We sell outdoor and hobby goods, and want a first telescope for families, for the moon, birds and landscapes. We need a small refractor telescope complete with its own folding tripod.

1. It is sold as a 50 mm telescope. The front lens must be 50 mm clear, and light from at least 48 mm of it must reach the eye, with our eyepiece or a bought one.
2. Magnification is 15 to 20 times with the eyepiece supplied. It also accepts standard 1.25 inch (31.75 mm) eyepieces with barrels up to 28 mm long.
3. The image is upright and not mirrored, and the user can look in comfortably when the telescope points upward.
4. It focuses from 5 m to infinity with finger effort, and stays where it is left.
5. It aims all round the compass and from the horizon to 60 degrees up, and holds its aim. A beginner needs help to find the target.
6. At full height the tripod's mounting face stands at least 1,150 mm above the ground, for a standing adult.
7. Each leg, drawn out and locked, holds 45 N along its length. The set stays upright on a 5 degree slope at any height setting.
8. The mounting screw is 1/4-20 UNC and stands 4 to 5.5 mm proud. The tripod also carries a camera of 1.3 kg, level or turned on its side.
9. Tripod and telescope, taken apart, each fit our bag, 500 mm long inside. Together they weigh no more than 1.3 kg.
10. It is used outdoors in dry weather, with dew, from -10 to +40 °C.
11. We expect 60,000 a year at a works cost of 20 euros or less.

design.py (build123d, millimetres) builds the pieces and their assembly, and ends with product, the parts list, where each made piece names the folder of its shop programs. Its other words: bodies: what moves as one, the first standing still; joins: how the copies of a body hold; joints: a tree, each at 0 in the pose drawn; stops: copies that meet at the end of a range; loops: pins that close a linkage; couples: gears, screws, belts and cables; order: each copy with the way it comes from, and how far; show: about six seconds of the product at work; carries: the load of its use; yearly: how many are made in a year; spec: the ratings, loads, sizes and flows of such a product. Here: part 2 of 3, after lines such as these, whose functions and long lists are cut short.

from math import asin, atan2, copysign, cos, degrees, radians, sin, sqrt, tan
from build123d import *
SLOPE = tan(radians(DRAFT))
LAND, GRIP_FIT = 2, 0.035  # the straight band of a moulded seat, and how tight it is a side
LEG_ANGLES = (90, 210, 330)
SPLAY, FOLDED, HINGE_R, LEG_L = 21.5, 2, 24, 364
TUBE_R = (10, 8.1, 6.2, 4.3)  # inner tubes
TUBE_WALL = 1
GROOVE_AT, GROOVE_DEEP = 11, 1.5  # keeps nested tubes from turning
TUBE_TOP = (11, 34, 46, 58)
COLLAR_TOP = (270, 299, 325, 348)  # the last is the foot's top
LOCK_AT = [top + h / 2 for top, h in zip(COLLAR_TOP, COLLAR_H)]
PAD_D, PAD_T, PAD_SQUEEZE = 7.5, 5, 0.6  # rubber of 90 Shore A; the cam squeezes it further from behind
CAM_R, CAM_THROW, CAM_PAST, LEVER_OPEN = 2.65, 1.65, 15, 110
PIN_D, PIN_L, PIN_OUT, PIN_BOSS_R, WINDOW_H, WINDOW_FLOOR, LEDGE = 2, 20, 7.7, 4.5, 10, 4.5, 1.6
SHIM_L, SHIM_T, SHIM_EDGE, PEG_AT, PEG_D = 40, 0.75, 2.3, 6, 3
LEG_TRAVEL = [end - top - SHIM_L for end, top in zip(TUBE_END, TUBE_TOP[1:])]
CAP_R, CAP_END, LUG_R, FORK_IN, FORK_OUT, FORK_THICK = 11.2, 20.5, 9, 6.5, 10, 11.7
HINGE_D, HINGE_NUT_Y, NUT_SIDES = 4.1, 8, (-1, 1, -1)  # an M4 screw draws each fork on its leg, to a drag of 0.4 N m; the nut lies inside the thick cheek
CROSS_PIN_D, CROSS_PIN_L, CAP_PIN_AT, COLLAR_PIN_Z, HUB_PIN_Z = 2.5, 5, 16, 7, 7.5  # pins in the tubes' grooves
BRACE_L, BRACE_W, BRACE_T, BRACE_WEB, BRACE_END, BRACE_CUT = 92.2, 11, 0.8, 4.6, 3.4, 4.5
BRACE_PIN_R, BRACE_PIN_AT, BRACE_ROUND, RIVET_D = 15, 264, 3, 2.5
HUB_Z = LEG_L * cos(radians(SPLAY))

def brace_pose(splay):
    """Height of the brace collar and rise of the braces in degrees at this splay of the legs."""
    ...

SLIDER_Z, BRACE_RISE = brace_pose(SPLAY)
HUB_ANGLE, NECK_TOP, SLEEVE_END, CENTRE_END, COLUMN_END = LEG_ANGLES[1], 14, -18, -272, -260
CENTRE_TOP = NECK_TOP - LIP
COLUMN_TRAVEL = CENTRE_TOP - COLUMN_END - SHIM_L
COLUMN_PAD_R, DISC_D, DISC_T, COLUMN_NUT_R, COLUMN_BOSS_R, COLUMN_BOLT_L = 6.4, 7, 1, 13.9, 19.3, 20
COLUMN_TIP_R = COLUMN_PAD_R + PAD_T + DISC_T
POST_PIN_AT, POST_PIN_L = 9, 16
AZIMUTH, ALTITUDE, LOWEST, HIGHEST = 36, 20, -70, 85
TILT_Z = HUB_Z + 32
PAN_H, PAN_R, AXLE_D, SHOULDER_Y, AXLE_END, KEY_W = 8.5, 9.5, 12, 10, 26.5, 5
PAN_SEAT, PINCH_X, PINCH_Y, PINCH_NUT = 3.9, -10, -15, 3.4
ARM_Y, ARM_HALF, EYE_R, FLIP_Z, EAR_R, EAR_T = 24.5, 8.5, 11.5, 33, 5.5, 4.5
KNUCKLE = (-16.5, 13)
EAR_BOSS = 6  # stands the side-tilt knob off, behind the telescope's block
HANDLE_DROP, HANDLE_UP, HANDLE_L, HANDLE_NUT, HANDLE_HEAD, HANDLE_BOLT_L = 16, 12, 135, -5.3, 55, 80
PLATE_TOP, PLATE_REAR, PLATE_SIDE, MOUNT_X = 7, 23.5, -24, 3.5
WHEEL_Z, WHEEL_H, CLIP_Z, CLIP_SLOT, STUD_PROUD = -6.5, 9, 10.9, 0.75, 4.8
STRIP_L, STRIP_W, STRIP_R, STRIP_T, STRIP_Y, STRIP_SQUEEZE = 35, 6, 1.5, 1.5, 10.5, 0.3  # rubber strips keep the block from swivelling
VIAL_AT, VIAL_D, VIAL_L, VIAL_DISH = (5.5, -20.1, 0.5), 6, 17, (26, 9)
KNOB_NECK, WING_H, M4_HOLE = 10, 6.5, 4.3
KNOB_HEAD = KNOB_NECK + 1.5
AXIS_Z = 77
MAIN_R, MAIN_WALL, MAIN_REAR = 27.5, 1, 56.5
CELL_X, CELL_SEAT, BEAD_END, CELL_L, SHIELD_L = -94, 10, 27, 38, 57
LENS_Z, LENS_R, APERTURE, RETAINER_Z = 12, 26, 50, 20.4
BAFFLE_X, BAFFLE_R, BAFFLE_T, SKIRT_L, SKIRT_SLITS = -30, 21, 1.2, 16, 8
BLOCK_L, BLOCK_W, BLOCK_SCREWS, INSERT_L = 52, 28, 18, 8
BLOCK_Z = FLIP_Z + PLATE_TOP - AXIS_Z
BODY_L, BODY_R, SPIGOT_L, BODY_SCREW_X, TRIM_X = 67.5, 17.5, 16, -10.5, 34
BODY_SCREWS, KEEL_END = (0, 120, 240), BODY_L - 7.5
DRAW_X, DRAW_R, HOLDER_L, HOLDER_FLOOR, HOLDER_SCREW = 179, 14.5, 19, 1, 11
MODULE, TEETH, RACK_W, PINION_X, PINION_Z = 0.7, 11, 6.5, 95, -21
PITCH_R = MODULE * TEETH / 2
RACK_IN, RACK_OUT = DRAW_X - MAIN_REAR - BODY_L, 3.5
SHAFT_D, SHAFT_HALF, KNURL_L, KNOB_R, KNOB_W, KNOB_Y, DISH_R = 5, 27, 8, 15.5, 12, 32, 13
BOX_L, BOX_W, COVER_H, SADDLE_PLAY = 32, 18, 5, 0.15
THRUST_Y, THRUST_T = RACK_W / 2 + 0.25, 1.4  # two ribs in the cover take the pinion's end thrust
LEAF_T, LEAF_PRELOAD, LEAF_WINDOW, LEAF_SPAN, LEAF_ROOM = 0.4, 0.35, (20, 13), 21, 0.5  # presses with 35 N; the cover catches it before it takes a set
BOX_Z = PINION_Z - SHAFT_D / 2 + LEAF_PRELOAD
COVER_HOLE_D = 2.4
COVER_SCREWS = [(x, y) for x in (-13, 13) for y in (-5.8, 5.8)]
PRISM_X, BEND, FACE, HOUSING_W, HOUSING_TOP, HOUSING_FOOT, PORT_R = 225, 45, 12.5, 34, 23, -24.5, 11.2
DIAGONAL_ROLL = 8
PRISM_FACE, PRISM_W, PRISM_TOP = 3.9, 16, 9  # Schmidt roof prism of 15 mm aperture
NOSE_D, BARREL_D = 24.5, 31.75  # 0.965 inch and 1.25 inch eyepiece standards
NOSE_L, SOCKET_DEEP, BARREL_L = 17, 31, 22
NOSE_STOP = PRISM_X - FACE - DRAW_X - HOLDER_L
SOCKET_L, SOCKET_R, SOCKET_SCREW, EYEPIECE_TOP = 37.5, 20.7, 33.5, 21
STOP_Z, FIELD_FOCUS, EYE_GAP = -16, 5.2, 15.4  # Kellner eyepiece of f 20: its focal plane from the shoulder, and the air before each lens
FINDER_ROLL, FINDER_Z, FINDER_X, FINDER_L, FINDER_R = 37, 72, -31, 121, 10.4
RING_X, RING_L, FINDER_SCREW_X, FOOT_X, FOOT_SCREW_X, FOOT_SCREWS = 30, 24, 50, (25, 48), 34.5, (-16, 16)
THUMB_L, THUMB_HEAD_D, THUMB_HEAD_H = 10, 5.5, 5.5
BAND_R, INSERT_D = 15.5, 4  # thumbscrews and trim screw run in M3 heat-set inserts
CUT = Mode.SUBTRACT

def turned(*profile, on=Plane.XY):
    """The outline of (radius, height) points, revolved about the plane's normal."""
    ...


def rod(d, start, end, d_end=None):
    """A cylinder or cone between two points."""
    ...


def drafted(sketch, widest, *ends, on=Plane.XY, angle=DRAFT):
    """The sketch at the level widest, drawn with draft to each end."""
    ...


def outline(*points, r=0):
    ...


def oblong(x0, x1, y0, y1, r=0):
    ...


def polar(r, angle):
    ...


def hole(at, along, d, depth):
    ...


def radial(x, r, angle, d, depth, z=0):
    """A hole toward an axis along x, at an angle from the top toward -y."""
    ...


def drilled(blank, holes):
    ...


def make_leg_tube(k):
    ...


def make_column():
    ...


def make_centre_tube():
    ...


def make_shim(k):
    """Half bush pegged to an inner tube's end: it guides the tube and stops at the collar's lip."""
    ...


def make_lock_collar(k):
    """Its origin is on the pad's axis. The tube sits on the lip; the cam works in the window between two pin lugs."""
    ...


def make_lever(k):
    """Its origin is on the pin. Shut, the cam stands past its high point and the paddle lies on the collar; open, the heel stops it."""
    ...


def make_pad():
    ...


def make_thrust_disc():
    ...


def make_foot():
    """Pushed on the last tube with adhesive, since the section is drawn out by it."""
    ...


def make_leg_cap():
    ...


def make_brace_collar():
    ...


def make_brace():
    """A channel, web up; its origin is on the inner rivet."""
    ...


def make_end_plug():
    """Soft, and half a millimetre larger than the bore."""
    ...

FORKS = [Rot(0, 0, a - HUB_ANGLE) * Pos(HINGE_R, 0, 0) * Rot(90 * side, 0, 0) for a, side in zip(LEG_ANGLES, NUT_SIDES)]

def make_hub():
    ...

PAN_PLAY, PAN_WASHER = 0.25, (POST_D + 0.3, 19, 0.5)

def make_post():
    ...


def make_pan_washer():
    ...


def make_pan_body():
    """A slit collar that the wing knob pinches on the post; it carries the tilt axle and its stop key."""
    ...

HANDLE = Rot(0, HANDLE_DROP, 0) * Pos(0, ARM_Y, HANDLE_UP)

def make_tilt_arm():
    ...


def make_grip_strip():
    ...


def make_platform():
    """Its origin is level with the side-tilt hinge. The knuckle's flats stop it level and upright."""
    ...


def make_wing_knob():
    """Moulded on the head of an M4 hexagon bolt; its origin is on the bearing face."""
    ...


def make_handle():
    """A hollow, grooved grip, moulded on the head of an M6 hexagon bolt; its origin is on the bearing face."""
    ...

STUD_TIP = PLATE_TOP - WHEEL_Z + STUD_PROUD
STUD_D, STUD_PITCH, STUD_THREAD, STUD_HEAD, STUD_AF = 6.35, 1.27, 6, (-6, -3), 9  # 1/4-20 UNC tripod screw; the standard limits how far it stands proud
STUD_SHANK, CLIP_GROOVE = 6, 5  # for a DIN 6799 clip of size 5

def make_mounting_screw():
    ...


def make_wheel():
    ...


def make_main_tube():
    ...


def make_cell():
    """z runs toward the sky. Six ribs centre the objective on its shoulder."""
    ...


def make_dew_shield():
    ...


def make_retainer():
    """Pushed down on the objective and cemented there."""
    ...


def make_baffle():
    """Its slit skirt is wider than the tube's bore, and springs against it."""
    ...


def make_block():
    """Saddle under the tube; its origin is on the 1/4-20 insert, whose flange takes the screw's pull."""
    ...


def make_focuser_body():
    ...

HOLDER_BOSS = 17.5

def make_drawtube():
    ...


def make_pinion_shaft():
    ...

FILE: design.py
def make_focus_knob():
    """z runs from the outer face toward the shaft."""
    seat, bore = KNOB_Y - SHAFT_HALF, SHAFT_D / 2 - 0.045
    return turned((0, 3), (DISH_R + 0.1, 3), (DISH_R + 0.15, 0), (KNOB_R - 0.7, 0), (KNOB_R - 0.15, 0.6), (KNOB_R, KNOB_W), (KNOB_R - 1.8, KNOB_W),
                  (KNOB_R - 1.9, seat), (4.6, seat), (4.5, seat + KNURL_L), (bore + 0.07, seat + KNURL_L), (bore, seat + LAND), (bore, seat), (0, seat))


def make_knob_disc():
    return turned((0, 1.9), (DISH_R - 0.4, 0.3), (DISH_R, 0.3), (DISH_R - 0.03, 3), (DISH_R - 1.2, 3), (DISH_R - 1.25, 1.5), (0, 3))

def make_leaf():
    """Flat spring with a window for the pinion; it presses the shaft into its saddles."""
    with BuildPart() as leaf:
        with BuildSketch():
            RectangleRounded(BOX_L, BOX_W, 2)
            RectangleRounded(*LEAF_WINDOW, 1, mode=CUT)
            with Locations(*COVER_SCREWS):
                Circle(COVER_HOLE_D / 2, mode=CUT)
        extrude(amount=-LEAF_T)
    return leaf.part


def make_pinion_cover():
    with BuildPart() as cover:
        add(drafted(oblong(-BOX_L / 2, BOX_L / 2, -BOX_W / 2, BOX_W / 2, r=2), 0, -3.6))
        add(drafted(oblong(-8, 8, -BOX_W / 2 + 0.1, BOX_W / 2 - 0.1), -3.6, -COVER_H, angle=15))
        add(drafted(oblong(-LEAF_SPAN / 2, LEAF_SPAN / 2, -BOX_W, BOX_W), 0, -LEAF_ROOM), mode=CUT)
        for near, far in ((-7, -THRUST_Y - THRUST_T), (-THRUST_Y, THRUST_Y), (THRUST_Y + THRUST_T, 7)):
            add(drafted(oblong(-6, 6, near, far, r=0.5), 0, 2 - COVER_H), mode=CUT)
        for x, y in COVER_SCREWS:
            add(rod(COVER_HOLE_D, (x, y, 0), (x, y, -COVER_H)), mode=CUT)
    return cover.part


def wedge(face, top, foot, width):
    """A solid between two faces that meet at the bend's angle, each this far from where the axes cross."""
    half = lambda z: (face - z * sin(radians(BEND / 2))) / cos(radians(BEND / 2))
    with BuildPart() as part:
        for z in (foot, top):
            with BuildSketch(Plane.XY.offset(z)):
                Rectangle(2 * half(z), width - 2 * SLOPE * (z - HOUSING_FOOT))
        loft()
    return part.part


PORTS = [Vector(side * cos(radians(BEND / 2)), 0, sin(radians(BEND / 2))) for side in (1, -1)]


def make_prism_housing():
    """Its origin is where the two optical axes cross; z halves the angle between its faces."""
    with BuildPart() as housing:
        add(wedge(FACE, HOUSING_TOP, HOUSING_FOOT, HOUSING_W))
        fillet(housing.edges().filter_by(lambda e: e.center().Z > HOUSING_FOOT + 1), 0.6)
        add(wedge(FACE - 2, HOUSING_TOP - 2, HOUSING_FOOT, HOUSING_W - 4), mode=CUT)
        for port in PORTS:
            add(rod(2 * PORT_R + 0.2, port * (FACE - 3), port * (FACE + 1)), mode=CUT)
    return housing.part


PRISM_ROOF = -3.7 * PRISM_FACE  # where the axial ray meets the ridge
CHEEK_TOP = -2  # the cheeks lap the prism's ground sides and stay out of the beam


def prism_half(z):
    return (PRISM_FACE - z * sin(radians(BEND / 2))) / cos(radians(BEND / 2))


def make_prism_cover():
    """Closes the housing from below. The prism's roof lies dry in two V-seats, clear of its ridge; its ground sides are glued to cheeks with end stops."""
    floor, near, far = HOUSING_FOOT + 2, PRISM_W / 2 - 1.5, PRISM_W / 2 + 0.1
    end = prism_half(PRISM_ROOF + near) - 0.05
    cheek = outline((-end - 1.6, near), (-end, near), (-end, far), (end, far), (end, near), (end + 1.6, near), (end + 1.6, far + 1.8), (-end - 1.6, far + 1.8))
    with BuildPart() as cover:
        add(wedge(FACE - 2.03, floor, HOUSING_FOOT, HOUSING_W - 4.26))
        with PolarLocations(0, 2):
            add(drafted(cheek, floor, CHEEK_TOP))
            for x in (-4, 4):
                add(drafted(oblong(x - 0.8, x + 0.8, 2, far + 1), floor, PRISM_ROOF + near) - make_prism())
    return cover.part


SAFETY_AT, SAFETY_W, SAFETY_D = NOSE_STOP + HOLDER_L - HOLDER_SCREW, 4, 23.2  # the groove that the thumbscrew's tip sits in


def make_nose():
    """z runs from the housing's face into the drawtube."""
    stop, r, (front, back) = NOSE_STOP, NOSE_D / 2, (SAFETY_AT - SAFETY_W / 2, SAFETY_AT + SAFETY_W / 2)
    return turned((9.7, -2), (PORT_R, -2), (PORT_R, 0), (PORT_R + 0.2, stop - 2), (14.5, stop - 2), (14.7, 0), (16.35, 0), (16.5, stop - 0.6), (15.9, stop),
                  (r, stop), (r, front - 0.4), (SAFETY_D / 2, front), (SAFETY_D / 2, back), (r, back + 0.4), (r, stop + NOSE_L - 0.4), (r - 0.4, stop + NOSE_L), (10.1, stop + NOSE_L), (9.87, stop))


SOCKET_HOLES = [hole((0, -SOCKET_R, SOCKET_SCREW), (0, 1, 0), INSERT_D, 6)]


def socket_blank():
    """Takes a 1.25 inch barrel to its full length."""
    bore, bead, floor = BARREL_D / 2 + 0.05, SOCKET_L - 8, SOCKET_L - SOCKET_DEEP
    return turned((9.7, -2), (PORT_R, -2), (PORT_R, 0), (17.6, 0), (18.6, bead), (SOCKET_R - 0.5, bead), (SOCKET_R, bead + 0.5), (SOCKET_R - 0.1, SOCKET_L - 0.5), (SOCKET_R - 0.6, SOCKET_L),
                  (bore + 0.28, SOCKET_L), (bore, floor), (14.9, floor), (14.8, 2), (9.8, 2))


def make_socket():
    return drilled(socket_blank(), SOCKET_HOLES)


# Radius, rim and the bulges of the field lens and of the eye lens's crown and flint, as make_lens takes them
FIELD_LENS, EYE_CROWN, EYE_FLINT = (10, 1.6, 2.58, 0), (6.25, 0.88, 1.85, -1.87), (6.25, 2.73, 0.22, 1.85)
FIELD_LENS_Z = STOP_Z + FIELD_FOCUS
EYE_LENS_Z = FIELD_LENS_Z + FIELD_LENS[1] + FIELD_LENS[2] + EYE_GAP - EYE_CROWN[3]
SPACER_Z, SKIRT_Z = FIELD_LENS_Z + FIELD_LENS[1] + 0.54, -8
EYE_SEAT, EYE_SPACER = EYE_LENS_Z + EYE_CROWN[1] + EYE_FLINT[1] + 0.05, EYE_LENS_Z - 0.33 - SPACER_Z


def make_eyepiece_barrel():
    """Its origin is on the shoulder that rests on the socket; the eye lens stands in a collar under the dished top."""
    r, collar = EYE_CROWN[0] + 0.05, EYE_SEAT - 3.2
    return turned((BARREL_D / 2, 0), (17.8, 0), (17.6, EYEPIECE_TOP - 1), (16.6, EYEPIECE_TOP), (13.5, EYEPIECE_TOP), (5.85, EYE_SEAT + 1.1), (5.75, EYE_SEAT), (r, EYE_SEAT),
                  (r + 0.04, collar), (r + 1.4, collar), (r + 1.45, EYE_SEAT), (14.1, EYEPIECE_TOP - 2.3), (14.5, -BARREL_L), (BARREL_D / 2 - 0.23, -BARREL_L))


def make_eyepiece_spacer():
    return turned((9, 0), (10.05, 0), (10.02, 2), (7, EYE_SPACER), (5.75, EYE_SPACER), (8.8, 1.8))


def make_field_stop():
    """Carries the field lens and closes the stack; its skirt is cemented in the barrel, and its aperture lies in the focal plane."""
    return turned((6.5, -FIELD_FOCUS), (10.1, -FIELD_FOCUS), (10.2, -1.5), (12.9, -1.5), (13, SKIRT_Z), (14.35, SKIRT_Z), (14.26, 0), (11.5, 0), (11.4, 3.5),
                  (10.14, 3.5), (10.08, 0), (9, 0), (8.8, 1.2 - FIELD_FOCUS), (6.6, 1.1 - FIELD_FOCUS))


FINDER_SEAT, BELL_L, EYE_END_SEAT, LENS_RING_L, EYE_RING, RING_BORE_R, RETICLE_Z, EYE_LENS_SEAT = 7, 29, 12, 2.8, 7.4, 11.6, -36, 4.5  # the crosshair, on the reticle's eye side, lies just inside the eye lens's focus
# The eye end screws out to focus: its coarse moulded thread runs on a nib in the tube
FOCUS_LEAD, FOCUS_R, FOCUS_ROOT_R, FOCUS_TURNS, RETICLE_D = 4, 7.95, 7.15, 3, 12


def make_finder_tube():
    """z runs from the objective's end toward the eye."""
    land = FINDER_L - EYE_END_SEAT
    with BuildPart() as tube:
        add(turned((10.19, 0), (11.5, 0), (12, 0.5), (11.7, BELL_L), (FINDER_R + 0.5, BELL_L), (FINDER_R - 0.45, FINDER_L), (FOCUS_R + 0.22, FINDER_L),
                   (FOCUS_R + 0.1, land), (9.5, FINDER_SEAT), (10.1, FINDER_SEAT)))
        add(rod(1.4, (FOCUS_ROOT_R + 0.15, 0, land), (FOCUS_ROOT_R + 1.35, 0, land), 2.8))
    return tube.part


def finder_r(x):
    """Outside radius of the finder's tapered tube at this place along the telescope."""
    return FINDER_R + 0.5 - 0.95 * (x - FINDER_X - BELL_L) / (FINDER_L - BELL_L)


def make_finder_ring():
    return turned((8.3, 0), (9.93, 0), (9.97, LENS_RING_L), (9, LENS_RING_L))


def make_finder_eye_end():
    """Its origin is on the shoulder that meets the tube's end; reticle and eye lens each lie on a step."""
    start, nose = -EYE_END_SEAT - (FOCUS_TURNS - 0.5) * FOCUS_LEAD, FOCUS_ROOT_R - 0.05
    with BuildPart() as groove:
        with BuildLine() as path:
            Helix(FOCUS_LEAD, FOCUS_LEAD, FOCUS_ROOT_R)
        with BuildSketch(Plane.XZ):
            add(outline((FOCUS_ROOT_R, -0.75), (FOCUS_ROOT_R + 1.2, -1.45), (FOCUS_ROOT_R + 1.2, 1.45), (FOCUS_ROOT_R, 0.75)))
        sweep(path=path.wire(), is_frenet=True)
    with BuildPart() as end:
        add(turned((FOCUS_R, 0), (9.4, 0), (9.5, 7), (10.6, 7), (11, EYE_RING), (10.9, 13.5), (10.4, 14), (8.5, 14), (6.15, 11.5), (6.07, EYE_LENS_SEAT), (5.25, EYE_LENS_SEAT),
                   (5.65, RETICLE_Z + 1), (RETICLE_D / 2 + 0.05, RETICLE_Z + 1), (RETICLE_D / 2 + 0.07, RETICLE_Z), (nose, RETICLE_Z), (nose, start + 2), (FOCUS_R, start + 3)))
        for turn in range(FOCUS_TURNS):
            add(Pos(0, 0, start + turn * FOCUS_LEAD) * Rot(0, 0, 180) * groove.part, mode=CUT)
    return end.part


O_RING, PIVOT_L = (21, 1.5), 2.2  # squeezed by a fifth
PIVOT_X = RING_X + PIVOT_L - O_RING[1] / 2
PIVOT_R, PIVOT_LIP_R = finder_r(PIVOT_X) + 0.8 * O_RING[1], finder_r(PIVOT_X) + 0.15
BRACKET_HOLES = ([radial(FINDER_SCREW_X, BAND_R, a, INSERT_D, 6.5, z=FINDER_Z) for a in (0, 120, 240)]
                 + [radial(FOOT_SCREW_X, MAIN_R + 3, a, 3.4, 4.5) for a in FOOT_SCREWS])


def bracket_blank():
    """Its origin is on the main tube's axis. An O-ring in the ring's front is the pivot that the finder tips about."""
    ring, rear = Plane.YZ.shift_origin((0, 0, FINDER_Z)), RING_X + RING_L
    with BuildPart() as bracket:
        with BuildSketch(Plane.YZ.offset(FOOT_X[0])):
            Circle(MAIN_R + 3)
            add(outline((0, 0), polar(60, 62), polar(60, 118)), mode=Mode.INTERSECT)
        extrude(amount=FOOT_X[1] - FOOT_X[0])
        add(drafted(oblong(*FOOT_X, 0, 40), 0, 16, -16, on=Plane.XZ), mode=Mode.INTERSECT)
        add(drafted(outline((28.5, 28), (46.5, 28), (53, 60), (43, 60)), 0, 3, -3, on=Plane.XZ, angle=15))
        add(turned((0, RING_X), (PIVOT_R, RING_X), (13.7, RING_X + 0.8), (13.7, rear - 8), (BAND_R, rear - 7.5), (BAND_R, rear - 0.8), (RING_BORE_R, rear), (0, rear), on=ring))
        add(turned((0, RING_X), (PIVOT_R, RING_X), (PIVOT_R, RING_X + PIVOT_L), (PIVOT_LIP_R, RING_X + PIVOT_L), (PIVOT_LIP_R + 0.03, RING_X + 5), (11.35, RING_X + 5.6),
                   (RING_BORE_R, rear), (0, rear), on=ring), mode=CUT)
        add(rod(2 * MAIN_R, (0, 0, 0), (60, 0, 0)), mode=CUT)
    return bracket.part


def make_bracket():
    return drilled(bracket_blank(), BRACKET_HOLES)


def make_thumbscrew():
    """M3 with a knurled head; its origin is on the tip."""
    r, top = THUMB_HEAD_D / 2, THUMB_L + THUMB_HEAD_H
    return turned((0, 0), (1.5, 0), (1.5, THUMB_L - 1), (1.35, THUMB_L - 1), (1.35, THUMB_L), (r - 0.4, THUMB_L), (r, THUMB_L + 0.4), (r, top - 0.4), (r - 0.4, top), (0, top))


# ---------------------------------------------------------------- bought parts

def make_bolt(d, length):
    across, height = {4: (7, 2.8), 6: (10, 4)}[d]
    with BuildPart() as bolt:
        with BuildSketch():
            RegularPolygon(across / 2, 6, major_radius=False)
        extrude(amount=height)
        add(rod(d, (0, 0, 0), (0, 0, -length)))
        chamfer(bolt.edges().sort_by(Axis.Z)[0], 0.12 * d)
    return bolt.part


def make_nut(d, thin=False):
    across, height = {3: (5.5, 2.4), 4: (7, 2 if thin else 3.2), 6: (10, 5.2)}[d]
    with BuildPart() as nut:
        with BuildSketch():
            RegularPolygon(across / 2, 6, major_radius=False)
            Circle(d / 2, mode=CUT)
        extrude(amount=height)
    return nut.part

def make_pan_screw(d, length):
    r, h = 0.94 * d, 0.82 * d
    with BuildPart() as screw:
        add(turned((0, -length), (0.38 * d, -length), (d / 2, 0.4 - length), (d / 2, 0), (r, 0), (r, 0.55 * h), (0.62 * r, h), (0, h)))
        with BuildSketch(Plane.XY.offset(h)):
            Rectangle(d, 0.2 * d)
            Rectangle(0.2 * d, d)
        extrude(amount=-0.55 * h, mode=CUT)
    return screw.part

def make_washer(bore, outside, thick):
    return turned((bore / 2, 0), (outside / 2, 0), (outside / 2, thick), (bore / 2, thick))


def make_pin(d, length):
    return rod(d, (0, 0, 0), (0, 0, length))


def make_spring_pin(d, length):
    """Its origin is in its middle."""
    with BuildPart() as pin:
        Cylinder(d / 2, length)
        chamfer(pin.edges().filter_by(GeomType.CIRCLE), 0.08 * d)
        Cylinder(0.3 * d, length, mode=CUT)
        with Locations((d / 2, 0, 0)):
            Box(d, 0.12 * d, length, mode=CUT)
    return pin.part


def make_tripod_insert():
    return turned((STUD_D / 2, 0), (4, 0), (4, INSERT_L - 1), (5, INSERT_L - 1), (5, INSERT_L), (STUD_D / 2, INSERT_L))


def make_insert(length):
    """M3; its origin is on its outer face."""
    return turned((1.5, -length), (2, -length), (2, 0), (1.5, 0))


def make_o_ring(bore, cord):
    with BuildPart() as ring:
        Torus((bore + cord) / 2, cord / 2)
    return ring.part


def make_rivet():
    return turned((0, 1.5), (1.4, 1.1), (2.2, 0), (RIVET_D / 2, 0), (RIVET_D / 2, -BRACE_W), (2.2, -BRACE_W), (1.4, -BRACE_W - 1.1), (0, -BRACE_W - 1.5))


def make_clip():
    with BuildPart() as clip:
        with BuildSketch():
            Circle(5.5)
            Circle(CLIP_GROOVE / 2, mode=CUT)
            add(oblong(0, 6, -2.05, 2.05), mode=CUT)
        extrude(amount=0.7)
    return clip.part


def make_lens(r, rim, front, back):
    """The rim stands on z = 0; front and back are the bulges of its faces along +z."""
    with BuildPart() as lens:
        with BuildSketch(Plane.XZ):
            with BuildLine():
                for z, bulge in ((rim, front), (0, back)):
                    TangentArc((0, z + bulge), (r, z), tangent=(1, 0)) if bulge else Line((0, z), (r, z))
                Line((r, 0), (r, rim))
                Line((0, back), (0, rim + front))
            make_face()
        revolve(axis=Axis.Z)
    return lens.part


def make_prism():
    with BuildPart() as prism:
        with BuildSketch(Plane.XZ):
            add(outline(*[(side * prism_half(z), z) for side, z in ((-1, PRISM_ROOF), (1, PRISM_ROOF), (1, PRISM_TOP), (-1, PRISM_TOP))]))
        extrude(amount=PRISM_W / 2, both=True)
        with BuildSketch(Plane.YZ):
            add(outline((0, PRISM_ROOF), (40, PRISM_ROOF + 40), (-40, PRISM_ROOF + 40)))
        extrude(amount=20, both=True, mode=Mode.INTERSECT)
    return prism.part


# ---------------------------------------------------------------- places

TO_X, TO_Y, TO_NEAR, TO_SKY, OVER = Rot(0, 90, 0), Rot(-90, 0, 0), Rot(90, 0, 0), Rot(0, -90, 0), Rot(180, 0, 0)
HUB = Pos(0, 0, HUB_Z) * Rot(0, 0, HUB_ANGLE)
LEG_SCREWS = [HUB * fork * Pos(0, 0, FORK_OUT) for fork in FORKS]
COLUMN_KNOB = HUB * Rot(0, 0, 180)
LEGS = [Rot(0, 0, a) * Pos(HINGE_R, 0, HUB_Z) * Rot(0, -SPLAY, 0) for a in LEG_ANGLES]
LOCKS = [[leg * Pos(0, 0, -at) for leg in LEGS] for at in LOCK_AT]
PINS = [[lock * Pos(TUBE_R[k + 1] + PIN_OUT, 0, 0) for lock in LOCKS[k]] for k in range(3)]
BRACES = [Rot(0, 0, a) * Pos(BRACE_PIN_R, 0, SLIDER_Z) * Rot(0, -BRACE_RISE, 0) for a in LEG_ANGLES]
PAN = Pos(0, 0, TILT_Z) * Rot(0, 0, AZIMUTH)
HEAD = PAN * Rot(0, ALTITUDE, 0)
GRIP = HEAD * HANDLE * Pos(EYE_R + 1.6, 0, 0) * TO_X
PLATE = HEAD * Pos(0, 0, FLIP_Z)
WHEEL = PLATE * Pos(MOUNT_X, 0, WHEEL_Z)
KNOBS = [COLUMN_KNOB * Pos(COLUMN_TIP_R + COLUMN_BOLT_L - KNOB_HEAD, 0, 0) * TO_X * Rot(0, 0, 90),
         PAN * Pos(PINCH_X, PINCH_Y - 0.8, 0) * TO_NEAR * Rot(0, 0, 10),
         PLATE * Pos(KNUCKLE[1] + EAR_T + EAR_BOSS + 0.8, ARM_Y, 0) * TO_X * Rot(0, 0, 90)]
SCOPE = HEAD * Pos(0, 0, AXIS_Z)
CELL = SCOPE * Pos(CELL_X, 0, 0) * TO_SKY
BLOCK = SCOPE * Pos(MOUNT_X, 0, BLOCK_Z)
PINION = SCOPE * Pos(PINION_X, 0, PINION_Z)
FOCUS_KNOBS = [PINION * Pos(0, -KNOB_Y, 0) * TO_Y, PINION * Pos(0, KNOB_Y, 0) * TO_NEAR]
LEAF = SCOPE * Pos(PINION_X, 0, BOX_Z)
DIAGONAL = SCOPE * Pos(PRISM_X, 0, 0) * Rot(DIAGONAL_ROLL, 0, 0)
PRISM = DIAGONAL * Rot(0, -BEND / 2, 0)
SOCKET = DIAGONAL * Rot(0, 90 - BEND, 0) * Pos(0, 0, FACE)
EYEPIECE = SOCKET * Pos(0, 0, SOCKET_L)
BRACKET = SCOPE * Rot(FINDER_ROLL, 0, 0)
FINDER = BRACKET * Pos(FINDER_X, 0, FINDER_Z) * TO_X
PIVOT = BRACKET * Pos(PIVOT_X, 0, FINDER_Z) * TO_X
EYE_END = FINDER * Pos(0, 0, FINDER_L)
BODY_SCREW_AT = [SCOPE * Rot(a, 0, 0) * Pos(MAIN_REAR + BODY_SCREW_X, 0, MAIN_R) for a in BODY_SCREWS]
TUBE_SCREWS = ([BRACKET * Rot(a, 0, 0) * Pos(FOOT_SCREW_X, 0, MAIN_R + 3) for a in FOOT_SCREWS]
               + [BLOCK * Pos(x, 0, 3.5) * OVER for x in (-BLOCK_SCREWS, BLOCK_SCREWS)])
NUT_R = sqrt((MAIN_R - MAIN_WALL) ** 2 - 2.75**2)
TUBE_NUTS = ([BRACKET * Rot(a, 0, 0) * Pos(FOOT_SCREW_X, 0, NUT_R) * OVER for a in FOOT_SCREWS]
             + [SCOPE * Pos(MOUNT_X + x, 0, -NUT_R) for x in (-BLOCK_SCREWS, BLOCK_SCREWS)])
TRIM = SCOPE * Pos(MAIN_REAR + TRIM_X, 0, 0)
# Each thumbscrew's axis, how far out its tip stands, and how far out its insert's face.
THUMB_AXES = ([(BRACKET * Pos(FINDER_SCREW_X, 0, FINDER_Z) * Rot(a, 0, 0), finder_r(FINDER_SCREW_X - 1.5), BAND_R) for a in (0, 120, 240)]
              + [(SCOPE * Pos(DRAW_X + HOLDER_SCREW, 0, 0) * TO_Y, SAFETY_D / 2, HOLDER_BOSS), (SOCKET * Pos(0, 0, SOCKET_SCREW) * TO_NEAR, BARREL_D / 2 - 0.025, SOCKET_R)])
THUMBSCREWS = [axis * Pos(0, 0, tip) for axis, tip, _ in THUMB_AXES]

if __name__ == "__main__":
    tubes, shims = [make_leg_tube(k) for k in range(4)], [make_shim(k) for k in range(3)]
    collars, levers = [make_lock_collar(k) for k in range(3)], [make_lever(k) for k in range(3)]
    cap, foot, pad, brace, rivet = make_leg_cap(), make_foot(), make_pad(), make_brace(), make_rivet()
    wing, knob, dish, thumbscrew = make_wing_knob(), make_focus_knob(), make_knob_disc(), make_thumbscrew()
    pegs = [[leg * Pos(0, 0, -TUBE_TOP[k + 1] - PEG_AT) * side * shims[k] for leg in LEGS for side in (Rot(0, 0, 0), Rot(0, 0, 180))] for k in range(3)]
    cross_pin = TO_X * make_spring_pin(CROSS_PIN_D, CROSS_PIN_L)
    keepers = [PAN * Pos(0, 0, PAN_SEAT + PAN_PLAY), PAN * Pos(0, AXLE_END, 0) * TO_Y]
    assembly = Compound(children=[
        HUB * make_hub(),  # Hub-1
        HUB * Pos(0, 0, CENTRE_TOP) * make_centre_tube(),  # Centre tube-1
        HUB * Pos(0, 0, CENTRE_END) * make_end_plug(),  # End plug-1
        HUB * Pos(0, 0, NECK_TOP) * make_column(),  # Column-1
        HUB * Pos(0, 0, NECK_TOP) * make_post(),  # Post-1
        HUB * Pos(0, 0, NECK_TOP - POST_PIN_AT) * TO_Y * make_spring_pin(CROSS_PIN_D, POST_PIN_L),  # Post pin-1
        Pos(0, 0, SLIDER_Z) * Rot(0, 0, HUB_ANGLE) * make_brace_collar(),  # Brace collar-1
        *[at * brace for at in BRACES],  # Brace
        *[at * Pos(x, -BRACE_W / 2, 0) * TO_NEAR * rivet for at in BRACES for x in (0, BRACE_L)],  # Rivet
        *[leg * cap for leg in LEGS],  # Leg cap
        *[lock * Pos(GROOVE_DEEP + TUBE_WALL - TUBE_R[k] - CROSS_PIN_L / 2, 0, COLLAR_PIN_Z) * cross_pin for k in range(3) for lock in LOCKS[k]],  # Cross pin
        *[leg * Pos(CROSS_PIN_L / 2 - CAP_R, 0, -CAP_PIN_AT) * cross_pin for leg in LEGS],  # Cross pin
        HUB * Pos(GROOVE_DEEP + TUBE_WALL - TUBE_R[0] - CROSS_PIN_L / 2, 0, HUB_PIN_Z) * cross_pin,  # Cross pin-13
        *[at * make_pan_screw(4, 20) for at in LEG_SCREWS],  # Leg screw
        *[HUB * fork * Pos(0, 0, -HINGE_NUT_Y) * OVER * Rot(0, 0, 90) * make_nut(4, thin=True) for fork in FORKS],  # Leg nut
        *[leg * Pos(0, 0, -TUBE_TOP[0]) * tubes[0] for leg in LEGS],  # Leg tube A
        *[leg * Pos(0, 0, -TUBE_TOP[1]) * tubes[1] for leg in LEGS],  # Leg tube B
        *[leg * Pos(0, 0, -TUBE_TOP[2]) * tubes[2] for leg in LEGS],  # Leg tube C
        *[leg * Pos(0, 0, -TUBE_TOP[3]) * tubes[3] for leg in LEGS],  # Leg tube D
        *[at * collars[0] for at in LOCKS[0]],  # Lock collar A
        *[at * collars[1] for at in LOCKS[1]],  # Lock collar B
        *[at * collars[2] for at in LOCKS[2]],  # Lock collar C
        *[at * levers[0] for at in PINS[0]],  # Lever A
        *[at * levers[1] for at in PINS[1]],  # Lever B
        *[at * levers[2] for at in PINS[2]],  # Lever C
        *[at * make_spring_pin(PIN_D, PIN_L) for row in PINS for at in row],  # Lever pin
        *pegs[0],  # Shim A
        *[HUB * Pos(0, 0, COLUMN_END + PEG_AT) * Rot(0, a, 0) * Rot(b, 0, 0) * shims[0] for a, b in ((180, 0), (0, 180))],  # Shim A
        *pegs[1],  # Shim B
        *pegs[2],  # Shim C
        *[at * Pos(TUBE_R[k + 1] - PAD_SQUEEZE, 0, 0) * TO_X * pad for k in range(3) for at in LOCKS[k]],  # Pad
        COLUMN_KNOB * Pos(COLUMN_PAD_R, 0, 0) * TO_X * pad,  # Pad-10
        COLUMN_KNOB * Pos(COLUMN_PAD_R + PAD_T, 0, 0) * TO_X * make_thrust_disc(),  # Thrust disc-1
        *[leg * Pos(0, 0, -COLLAR_TOP[3]) * foot for leg in LEGS],  # Foot
        PAN * Pos(0, 0, -PAN_H - PAN_WASHER[2]) * make_pan_washer(),  # Pan washer-1
        PAN * make_pan_body(),  # Pan body-1
        HEAD * make_tilt_arm(),  # Tilt arm-1
        *[at * make_washer(5.3, 15, 1) for at in keepers],  # Keeper washer
        *[at * Pos(0, 0, 1) * make_pan_screw(4.2, 13) for at in keepers],  # Keeper screw
        GRIP * make_handle(),  # Handle-1
        GRIP * Pos(0, 0, HANDLE_HEAD) * make_bolt(6, HANDLE_BOLT_L),  # Handle bolt-1
        GRIP * Pos(0, 0, -1.6) * make_washer(6.4, 12, 1.6),  # Handle washer-1
        HEAD * HANDLE * Pos(HANDLE_NUT, 0, 0) * TO_SKY * Rot(0, 0, 90) * make_nut(6),  # Handle nut-1
        *[at * wing for at in KNOBS],  # Wing knob
        KNOBS[0] * Pos(0, 0, KNOB_HEAD) * make_bolt(4, COLUMN_BOLT_L),  # Column bolt-1
        KNOBS[1] * Pos(0, 0, KNOB_HEAD) * make_bolt(4, 35),  # Pan bolt-1
        KNOBS[2] * Pos(0, 0, KNOB_HEAD) * make_bolt(4, 60),  # Hinge bolt-1
        *[at * Pos(0, 0, -0.8) * make_washer(M4_HOLE, 9, 0.8) for at in KNOBS[1:]],  # Knob washer
        COLUMN_KNOB * Pos(COLUMN_NUT_R, 0, 0) * TO_X * make_nut(4),  # Lock nut-1
        PAN * Pos(PINCH_X, PINCH_NUT, 0) * TO_Y * Rot(0, 0, 90) * make_nut(4),  # Lock nut-2
        PLATE * Pos(KNUCKLE[0], ARM_Y, 0) * TO_SKY * Rot(0, 0, 90) * make_nut(4),  # Lock nut-3
        PLATE * make_platform(),  # Platform-1
        PLATE * Pos(VIAL_AT) * TO_X * Pos(0, 0, -VIAL_L / 2) * make_pin(VIAL_D, VIAL_L),  # Level vial-1
        *[PLATE * Pos(MOUNT_X, y, PLATE_TOP - STRIP_T + STRIP_SQUEEZE) * make_grip_strip() for y in (-STRIP_Y, STRIP_Y)],  # Grip strip
        WHEEL * make_wheel(),  # Wheel-1
        WHEEL * make_mounting_screw(),  # Mounting screw-1
        WHEEL * Pos(0, 0, CLIP_Z + 0.02) * Rot(0, 0, 180) * make_clip(),  # Clip-1
        BLOCK * make_block(),  # Mounting block-1
        BLOCK * make_tripod_insert(),  # Tripod insert-1
        SCOPE * make_main_tube(),  # Main tube-1
        *[at * make_pan_screw(3, 8) for at in TUBE_SCREWS[:2]],  # Bracket screw
        *[at * make_pan_screw(3, 10) for at in TUBE_SCREWS[2:]],  # Block screw
        *[at * make_nut(3) for at in TUBE_NUTS],  # Tube nut
        SCOPE * Pos(BAFFLE_X, 0, 0) * TO_SKY * make_baffle(),  # Baffle-1
        CELL * make_cell(),  # Lens cell-1
        CELL * Pos(0, 0, LENS_Z + 0.05) * make_lens(LENS_R, 5.45, -2.05, -0.6),  # Objective flint-1
        CELL * Pos(0, 0, LENS_Z + 5.5) * make_lens(LENS_R, 2.78, 1.65, -2.05),  # Objective crown-1
        CELL * Pos(0, 0, RETAINER_Z) * make_retainer(),  # Retaining ring-1
        CELL * Pos(0, 0, BEAD_END) * make_dew_shield(),  # Dew shield-1
        SCOPE * Pos(MAIN_REAR, 0, 0) * make_focuser_body(),  # Focuser body-1
        *[at * make_pan_screw(2.9, 9.5) for at in BODY_SCREW_AT],  # Body screw
        TRIM * Pos(0, 0, BODY_R + 0.2) * make_insert(3),  # Trim insert-1
        TRIM * Pos(0, 0, DRAW_R + 3) * rod(3, (0, 0, 0), (0, 0, -3)),  # Trim screw-1
        SCOPE * Pos(DRAW_X, 0, 0) * make_drawtube(),  # Drawtube-1
        PINION * TO_Y * Rot(0, 0, -90) * make_pinion_shaft(),  # Pinion shaft-1
        *[at * knob for at in FOCUS_KNOBS],  # Focus knob
        *[at * dish for at in FOCUS_KNOBS],  # Knob disc
        LEAF * make_leaf(),  # Tension spring-1
        LEAF * Pos(0, 0, -LEAF_T) * make_pinion_cover(),  # Pinion cover-1
        *[LEAF * Pos(x, y, -LEAF_T - 3.6) * OVER * make_pan_screw(2.2, 9.5) for x, y in COVER_SCREWS],  # Cover screw
        PRISM * make_prism_housing(),  # Prism housing-1
        PRISM * make_prism_cover(),  # Prism cover-1
        PRISM * make_prism(),  # Prism-1
        SCOPE * Pos(PRISM_X - FACE, 0, 0) * TO_SKY * make_nose(),  # Diagonal nose-1
        SOCKET * make_socket(),  # Eyepiece socket-1
        EYEPIECE * make_eyepiece_barrel(),  # Eyepiece barrel-1
        EYEPIECE * Pos(0, 0, EYE_LENS_Z + EYE_CROWN[1]) * make_lens(*EYE_FLINT),  # Eye lens flint-1
        EYEPIECE * Pos(0, 0, EYE_LENS_Z) * make_lens(*EYE_CROWN),  # Eye lens crown-1
        EYEPIECE * Pos(0, 0, SPACER_Z) * make_eyepiece_spacer(),  # Lens spacer-1
        EYEPIECE * Pos(0, 0, FIELD_LENS_Z) * make_lens(*FIELD_LENS),  # Eyepiece lens-1
        EYEPIECE * Pos(0, 0, FIELD_LENS_Z) * make_field_stop(),  # Field stop-1
        BRACKET * make_bracket(),  # Finder bracket-1
        PIVOT * make_o_ring(*O_RING),  # Pivot ring-1

        FINDER * make_finder_tube(),  # Finder tube-1

        FINDER * Pos(0, 0, FINDER_SEAT) * OVER * make_lens(10, 1.6, 1.2, 0),  # Finder objective-1
        FINDER * Pos(0, 0, FINDER_SEAT - 2) * OVER * make_finder_ring(),  # Finder lens ring-1
        EYE_END * make_finder_eye_end(),  # Finder eye end-1
        EYE_END * Pos(0, 0, EYE_LENS_SEAT) * make_lens(6, 1.6, 0.85, 0),  # Finder eye lens-1
        EYE_END * Pos(0, 0, RETICLE_Z) * make_pin(RETICLE_D, 1),  # Reticle-1
        *[axis * Pos(0, 0, face) * make_insert(4) for axis, _, face in THUMB_AXES],  # Screw insert
        *[at * thumbscrew for at in THUMBSCREWS],  # Thumbscrew
    ])


# ---------------------------------------------------------------- product

def made(names, material, finish="black plastic", **more):
    return {name: {"folder": name.lower().replace(" ", "_"), "material": material, "finish": finish, **more} for name in names.split(", ")}


def glass(name, grams):
    return {"bought": name, "material": "glass", "finish": "clear glass", "grams": grams}


def spring_pin(size, grams):
    return {"bought": f"slotted spring pin ISO 8752 {size}, heavy duty, zinc flake coated", "material": "spring steel", "finish": "zinc steel", "grams": grams}


def thread(male, d, pitch, start, end):
    return {"male": male, "d": d, "pitch": pitch, "from": [0, 0, start], "to": [0, 0, end]}


def one(names):
    return [name if name[-1].isdigit() else name + "-1" for name in names.split(", ")]


def way(frame, x, y, z):
    return list((frame * Pos(x, y, z)).position - frame.position)


def put(names, frame=None, direction=(0, 0, 1), travel=25):
    step = {"put": [names] if names[0] == "@" else one(names)}
    return step | {"from": way(frame, *direction), "travel": travel} if frame else step


def group(name, steps, *how):
    return [{"group": name, "steps": steps}, put("@" + name, *how)]


def joint(name, kind, on, frame, axis, **more):
    return {"name": name, "type": kind, "on": on, "moves": name, "at": list(frame.position), "axis": way(frame, *axis), **more}


def stop(name, at, names):
    return {"joint": name, "at": at, "between": one(names)}


X, Y, Z, BACK_X, BACK_Y, BACK_Z = (1, 0, 0), (0, 1, 0), (0, 0, 1), (-1, 0, 0), (0, -1, 0), (0, 0, -1)
LOOSE, FREE, FINDER_TIP = 180, 720, 2  # a clamp is loosened by half a turn; a screw is backed clear by two
FOLD = brace_pose(FOLDED)[0] - SLIDER_Z
OBJECTIVE, EYE_LENS = "achromatic doublet 52 mm, f 360 mm, coated", "cemented eyepiece doublet 12.5 mm, f 25 mm, coated"

pieces = {
    **made("Leg tube A, Leg tube B, Leg tube C, Leg tube D, Centre tube, Column", "aluminium 6063-T6", "aluminium"),
    **made("Brace", "aluminium 5052-H32", "aluminium"),
    **made("Hub, Leg cap, Brace collar, Lock collar A, Lock collar B, Lock collar C, Post, Pan body, Tilt arm, Drawtube, Finder bracket", "PA6-GF30"),
    **made("Lever A, Lever B, Lever C, Shim A, Shim B, Shim C", "acetal (POM)"),
    **made("Pad, Foot, Grip strip", "rubber", "black rubber"),
    **made("End plug", "TPE", "black rubber"),
    **made("Pan washer", "PET"),
    **made("Thrust disc", "stainless steel 304", "stainless steel"),
    **made("Wing knob, Handle, Platform, Wheel, Mounting block, Dew shield, Focus knob, Pinion cover", "ABS"),
    **made("Prism housing, Prism cover, Diagonal nose, Lens spacer, Finder lens ring, Focuser body, Eyepiece socket", "ABS"),
    **made("Baffle", "ABS", flexible=True),
    **made("Lens cell, Retaining ring, Eyepiece barrel, Field stop, Finder tube, Finder eye end", "ABS"),
    **made("Knob disc", "ABS", "chrome"),
    **made("Main tube", "aluminium 6063-T6", "black paint"),
    **made("Tension spring", "stainless spring steel 301", "stainless steel", flexible=True),
    **made("Pinion shaft", "cold-heading steel C10C", "nickel"),
    **made("Thumbscrew", "cold-heading steel C10C", "nickel", threads=[thread(True, 3, 0.5, 0, THUMB_L - 1)]),
    **made("Mounting screw", "cold-heading steel C10C", "nickel", threads=[thread(True, STUD_D, STUD_PITCH, STUD_TIP, STUD_TIP - STUD_THREAD)]),
    **{name: {"bought": size} for name, size in {
        "Rivet": "RIVET 2.5x11", "Keeper screw": "TAPPING 4.2x13", "Handle washer": "ISO7089 M6", "Handle nut": "ISO4032 M6",
        "Column bolt": "ISO4017 M4x20", "Pan bolt": "ISO4017 M4x35", "Hinge bolt": "ISO4017 M4x60", "Knob washer": "ISO7089 M4", "Lock nut": "ISO4032 M4", "Clip": "DIN6799 5",
        "Leg nut": "ISO4035 M4", "Block screw": "ISO7045 M3x10", "Screw insert": "INSERT M3x4", "Trim insert": "INSERT M3x3", "Pivot ring": "ORING 21x1.5"}.items()},
    **{name: {"bought": size, "finish": "blackened steel"} for name, size in {
        "Leg screw": "ISO7045 M4x20", "Bracket screw": "ISO7045 M3x8", "Tube nut": "ISO4032 M3", "Body screw": "TAPPING 2.9x9.5", "Cover screw": "TAPPING 2.2x9.5", "Trim screw": "ISO4026 M3x3"}.items()},
    "Lever pin": spring_pin("2 x 20", 0.3), "Post pin": spring_pin("2.5 x 16", 0.4), "Cross pin": spring_pin("2.5 x 5", 0.12),
    "Keeper washer": {"bought": "large or penny washer ISO7093 M5, 15 x 1, zinc steel", "material": "zinc steel", "finish": "zinc steel", "grams": 1.2},
    "Handle bolt": {"bought": "hexagon bolt DIN 931 M6 x 80, class 8.8, zinc plated", "material": "steel 8.8", "finish": "zinc steel", "grams": 19.5,
                    "threads": [thread(True, 6, 1, -HANDLE_BOLT_L, 18 - HANDLE_BOLT_L)]},
    "Tripod insert": {"bought": "knurled brass insert with flange, 1/4-20 UNC x 8", "material": "brass", "finish": "brass", "grams": 1.3, "threads": [thread(False, STUD_D, STUD_PITCH, 0, INSERT_L)]},
    "Level vial": {"bought": "spirit level vial 6 x 17", "material": "acrylic", "finish": "#4fae3c plastic", "grams": 0.5},
    "Objective flint": glass(OBJECTIVE, 31), "Objective crown": glass(OBJECTIVE, 24),
    "Prism": glass("45 degree erecting roof prism, 15 mm aperture", 7),
    "Eye lens flint": glass(EYE_LENS, 0.66), "Eye lens crown": glass(EYE_LENS, 0.86),
    "Eyepiece lens": glass("singlet lens 20 mm, plano-convex, f 40 mm, glass", 2.3),
    "Finder objective": glass("singlet lens 20 mm, plano-convex, f 82 mm, glass", 1.7),
    "Finder eye lens": glass("singlet lens 12 mm, plano-convex, f 42 mm, glass", 0.6),
    "Reticle": glass("crosshair reticle 12 x 1", 0.3),
}

# Each thumbscrew's joint, the body that it is in, and the piece that carries its insert.
THUMB_JOINTS = [*[(f"finder screw {n}", "side tilt", "Finder bracket") for n in (1, 2, 3)], ("diagonal screw", "drawtube", "Drawtube"), ("eyepiece screw", "diagonal", "Eyepiece socket")]

bodies = {
    "frame": one("Hub"),
    "fold": one("Brace collar"),
    "column knob": one("Wing knob-1, Column bolt"),
    "column": one("Column, Post, Post pin, Shim A-7, Shim A-8, Pan washer, Keeper washer-1, Keeper screw-1"),
    "pan": one("Pan body, Lock nut-2, Knob washer-1, Keeper washer-2, Keeper screw-2"),
    "pan knob": one("Wing knob-2, Pan bolt"),
    "tilt": one("Tilt arm, Handle nut, Handle washer, Lock nut-3, Knob washer-2"),
    "handle": one("Handle, Handle bolt"),
    "hinge knob": one("Wing knob-3, Hinge bolt"),
    "side tilt": one("Platform, Grip strip-1, Grip strip-2, Level vial, Wheel, Mounting screw, Clip, Mounting block, Tripod insert, Main tube, Bracket screw-1, Bracket screw-2, Block screw-1, Block screw-2, "
                     "Tube nut-1, Tube nut-2, Tube nut-3, Tube nut-4, Baffle, Lens cell, Objective flint, Objective crown, Retaining ring, Dew shield, Focuser body, "
                     "Body screw-1, Body screw-2, Body screw-3, Trim insert, Trim screw, Tension spring, Pinion cover, Cover screw-1, Cover screw-2, Cover screw-3, Cover screw-4, "
                     "Finder bracket, Pivot ring, Screw insert-1, Screw insert-2, Screw insert-3"),
    "finder": one("Finder tube, Finder objective, Finder lens ring"),
    "finder focus": one("Finder eye end, Finder eye lens, Reticle"),
    "focus": one("Pinion shaft, Focus knob-1, Focus knob-2, Knob disc-1, Knob disc-2"),
    "drawtube": one("Drawtube, Screw insert-4"),
    "diagonal": one("Diagonal nose, Prism housing, Prism cover, Prism, Eyepiece socket, Screw insert-5"),
    "eyepiece": one("Eyepiece barrel, Eye lens flint, Eye lens crown, Lens spacer, Eyepiece lens, Field stop"),
    **{name: [f"Thumbscrew-{n}"] for n, (name, _, _) in enumerate(THUMB_JOINTS, 1)},
}

JOINS = {
    "press": ["Centre tube, Hub", "Cross pin-13, Hub", "Cross pin-13, Centre tube", "End plug, Centre tube", "Post, Column", "Post pin, Post", "Post pin, Column",
              "Baffle, Main tube", "Focus knob-1, Pinion shaft", "Focus knob-2, Pinion shaft",
              # The knurled brass inserts are set with heat
              "Tripod insert, Mounting block", "Trim insert, Focuser body", *[f"Screw insert-{n}, {piece}" for n, (_, _, piece) in enumerate(THUMB_JOINTS, 1)]],
    "glue": ["Level vial, Platform", "Lens cell, Main tube", "Knob disc-1, Focus knob-1", "Knob disc-2, Focus knob-2", "Prism cover, Prism housing",
             "Prism, Prism cover",  # at the cheeks only: the roof reflects only where it is bare
             "Diagonal nose, Prism housing", "Eyepiece socket, Prism housing", "Finder lens ring, Finder tube", "Finder eye lens, Finder eye end", "Reticle, Finder eye end",
             "Thrust disc, Pad-10", "Grip strip-1, Platform", "Grip strip-2, Platform",
             "Retaining ring, Lens cell", "Field stop, Eyepiece barrel",  # cemented, where a mould with an unscrewing core would give them threads
             "Trim screw, Trim insert",  # locking compound, once the drawtube's play is set
             "Dew shield, Lens cell"],
    "overmould": ["Wing knob-1, Column bolt", "Wing knob-2, Pan bolt", "Wing knob-3, Hinge bolt", "Handle, Handle bolt", "Wheel, Mounting screw"],
    "snap": ["Clip, Mounting screw"],
}

joints = [
    joint("fold", "slide", "frame", Pos(0, 0, SLIDER_Z), Z, range=[0, FOLD], lifted=True, holds_by=one("Leg cap-1, Hub")),
    joint("column knob", "screw", "frame", KNOBS[0], Z, pitch=0.7, range=[0, 6 * 360], comes_out=True),  # it also goes two turns further in, squeezing the pad
    joint("column", "slide", "frame", HUB, Z, range=[0, COLUMN_TRAVEL], after={"column knob": FREE}, holds_by=one("Pad-10, Column")),
    joint("pan", "hinge", "column", PAN, Z, after={"pan knob": LOOSE}, holds_by=one("Pan body, Post")),
    joint("pan knob", "screw", "pan", KNOBS[1], Z, pitch=0.7, range=[0, 7 * 360], comes_out=True),
    joint("tilt", "hinge", "pan", PAN, Y, range=[LOWEST - ALTITUDE, HIGHEST - ALTITUDE], after={"handle": LOOSE, "column knob": FREE, "column": 150}, holds_by=one("Tilt arm, Pan body")),
    joint("handle", "screw", "tilt", GRIP, Z, pitch=1, range=[0, 7 * 360], comes_out=True),
    joint("side tilt", "hinge", "tilt", PLATE * Pos(0, ARM_Y, 0), BACK_X, range=[0, 90], after={"hinge knob": LOOSE}, holds_by=one("Platform, Tilt arm")),
    joint("hinge knob", "screw", "tilt", KNOBS[2], Z, pitch=0.7, range=[0, 11 * 360], comes_out=True),
    joint("focus", "hinge", "side tilt", PINION, Y, range=[degrees(-RACK_IN / PITCH_R), degrees(RACK_OUT / PITCH_R)], holds_by=one("Tension spring, Pinion shaft")),
    joint("drawtube", "slide", "side tilt", SCOPE * Pos(PINION_X, 0, 0), X, range=[-RACK_IN, RACK_OUT]),
    # Diagonal and eyepiece are clamped only when seated; on their way out they are in the hand
    joint("diagonal", "turn-slide", "drawtube", DIAGONAL, X, range=[0, NOSE_L], after={"diagonal screw": FREE}, comes_out=True, holds_by=one("Thumbscrew-4, Diagonal nose")),
    joint("eyepiece", "turn-slide", "diagonal", EYEPIECE, Z, range=[0, BARREL_L], after={"eyepiece screw": LOOSE}, comes_out=True, holds_by=one("Thumbscrew-5, Eyepiece barrel")),
    # The finder tips about its O-ring, and all three thumbscrews hold it
    joint("finder", "ball", "side tilt", PIVOT, Z, range=[-FINDER_TIP, FINDER_TIP], after={name: FREE for name, _, _ in THUMB_JOINTS[:3]}, holds_by=one("Thumbscrew-1, Finder tube")),
    joint("finder focus", "screw", "finder", EYE_END, Z, pitch=FOCUS_LEAD, range=[0, FOCUS_TURNS * 360], comes_out=True),
    *[joint(name, "screw", on, at, Z, pitch=0.5, range=[0, 12 * 360], comes_out=True) for (name, on, _), at in zip(THUMB_JOINTS, THUMBSCREWS)],
]
stops = [stop("fold", 0, "Brace-1, Brace collar"), stop("fold", FOLD, "Brace collar, Leg tube A-1"),
         stop("column", 0, "Post, Hub"), stop("column", COLUMN_TRAVEL, "Shim A-7, Hub"),
         stop("tilt", LOWEST - ALTITUDE, "Tilt arm, Pan body"), stop("tilt", HIGHEST - ALTITUDE, "Tilt arm, Pan body"),
         stop("side tilt", 0, "Platform, Tilt arm"), stop("side tilt", 90, "Platform, Tilt arm"),
         stop("drawtube", -RACK_IN, "Drawtube, Focuser body"), stop("drawtube", RACK_OUT, "Drawtube, Pinion shaft")]
loops = []
order = [put("Hub"),
         *group("column", [put("Column"), put("Post", HUB), put("Post pin", HUB, Y)], HUB, Z, 280),
         put("Shim A-7", HUB, Y, 5), put("Shim A-8", HUB, BACK_Y, 5), put("Centre tube", HUB, BACK_Z, 280), put("Cross pin-13", HUB, BACK_X, 10),
         {"group": "column pad", "steps": [put("Pad-10"), put("Thrust disc", HUB, BACK_X, 5)]},
         {"put": ["@column pad"], "path": [way(HUB, -3.5, 0, 0), way(HUB, 0, 0, -25)]}, put("Lock nut-1", HUB, BACK_Z),
         put("Leg nut-1, Leg nut-2, Leg nut-3", HUB, BACK_Z, 15), put("Brace collar", HUB, BACK_Z, 35), put("End plug", HUB, BACK_Z, 12)]

for n, leg in enumerate(LEGS, 1):
    outer, steps = f"leg {n}", [put(f"Leg tube A-{n}")]
    bodies[outer], bodies[f"brace {n}"] = one(f"Leg cap-{n}, Cross pin-{9 + n}, Leg tube A-{n}"), one(f"Brace-{n}, Rivet-{2 * n - 1}, Rivet-{2 * n}")
    JOINS["press"] += [f"Leg cap-{n}, Leg tube A-{n}", f"Cross pin-{9 + n}, Leg cap-{n}", f"Cross pin-{9 + n}, Leg tube A-{n}"]
    JOINS["glue"].append(f"Foot-{n}, Leg tube D-{n}")
    joints += [joint(outer, "hinge", "frame", leg, Y, lifted=True, holds_by=one(f"Leg cap-{n}, Hub")), joint(f"brace {n}", "hinge", "fold", BRACES[n - 1], Y, lifted=True)]
    loops.append({"between": [f"brace {n}", outer], "at": list((BRACES[n - 1] * Pos(BRACE_L, 0, 0)).position), "axis": way(leg, *Y)})
    for k, (size, next_size) in enumerate(zip("ABC", "BCD")):
        collar, lever, pad, pin, tube = f"Lock collar {size}-{n}", f"Lever {size}-{n}", f"Pad-{3 * k + n}", f"Lever pin-{3 * k + n}", f"Leg tube {next_size}-{n}"
        left, right, inner, lock = f"Shim {size}-{2 * n - 1}", f"Shim {size}-{2 * n}", f"leg {n} section {k + 2}", f"leg {n} lever {k + 1}"
        cross = f"Cross pin-{3 * k + n}"
        bodies[outer] += [collar, cross, pad, pin]
        bodies[lock], bodies[inner] = [lever], [tube, left, right]
        JOINS["press"] += [f"{collar}, Leg tube {size}-{n}", f"{cross}, {collar}", f"{cross}, Leg tube {size}-{n}", f"{pin}, {collar}"]
        joints += [joint(lock, "hinge", outer, PINS[k][n - 1], Z, range=[0, LEVER_OPEN], holds_by=[pad, lever]),
                   joint(inner, "slide", outer, LOCKS[k][n - 1], BACK_Z, range=[0, LEG_TRAVEL[k]], after={lock: LEVER_OPEN}, lifted=True, holds_by=[pad, tube])]
        stops += [stop(lock, 0, f"{lever}, {collar}"), stop(lock, LEVER_OPEN, f"{lever}, {collar}"), stop(inner, LEG_TRAVEL[k], f"{left}, {collar}"),
                  stop(inner, 0, f"{collar}, " + (f"Lock collar {next_size}-{n}" if k < 2 else f"Foot-{n}"))]
        steps += [put(collar, leg, BACK_Z, 40), put(cross, leg, BACK_X, 10), *group(inner, [put(tube), put(left, leg, Y, 5), put(right, leg, BACK_Y, 5)], leg, Z, 360),
                  put(pad, leg, X, 15), put(lever, leg, (0.6, -0.8, 0), 20), put(pin, leg, BACK_Z, 30)]
        outer = inner
    bodies[outer].append(f"Foot-{n}")
    order += [*group(f"leg {n}", [*steps, put(f"Foot-{n}", leg, BACK_Z, 15), put(f"Leg cap-{n}", leg), put(f"Cross pin-{9 + n}", leg, BACK_X, 10)], leg, X, 40), put(f"Leg screw-{n}", LEG_SCREWS[n - 1]),
              put(f"Brace-{n}", BRACES[n - 1], (0.12, 0, -1), 18), put(f"Rivet-{2 * n - 1}, Rivet-{2 * n}", leg, BACK_Y, 15)]

inserts = [put(f"Screw insert-{n}", at, Z, 8) for n, at in enumerate(THUMBSCREWS, 1)]
order += [
    *group("column knob", [put("Column bolt"), put("Wing knob-1", KNOBS[0])], KNOBS[0]),
    put("Pan washer", PAN), put("Pan body", PAN), put("Keeper washer-1", PAN), put("Keeper screw-1", PAN), put("Lock nut-2", PAN, Y, 10), put("Knob washer-1", KNOBS[1]),
    *group("pan knob", [put("Pan bolt"), put("Wing knob-2", KNOBS[1])], KNOBS[1], Z, 35),
    *group("tilt arm", [put("Tilt arm"), put("Handle nut", HEAD, BACK_Y, 15), put("Lock nut-3", HEAD, Y, 12)], PAN, Y),
    put("Keeper washer-2", PAN, Y), put("Keeper screw-2", PAN, Y), put("Handle washer", GRIP),
    *group("handle", [put("Handle bolt"), put("Handle", GRIP, Z, 70)], GRIP, Z, 35),
    *group("platform", [put("Platform"), put("Level vial", PLATE, BACK_Y, 12), put("Grip strip-1, Grip strip-2", PLATE),
                        *group("mounting screw", [put("Mounting screw"), put("Wheel", WHEEL, BACK_Z)], PLATE, BACK_Z), {"put": ["Clip-1"], "path": [way(PLATE, 7, 0, 0), way(PLATE, 0, 0, 10)]}], PLATE),
    put("Knob washer-2", KNOBS[2]), *group("hinge knob", [put("Hinge bolt"), put("Wing knob-3", KNOBS[2])], KNOBS[2], Z, 60),
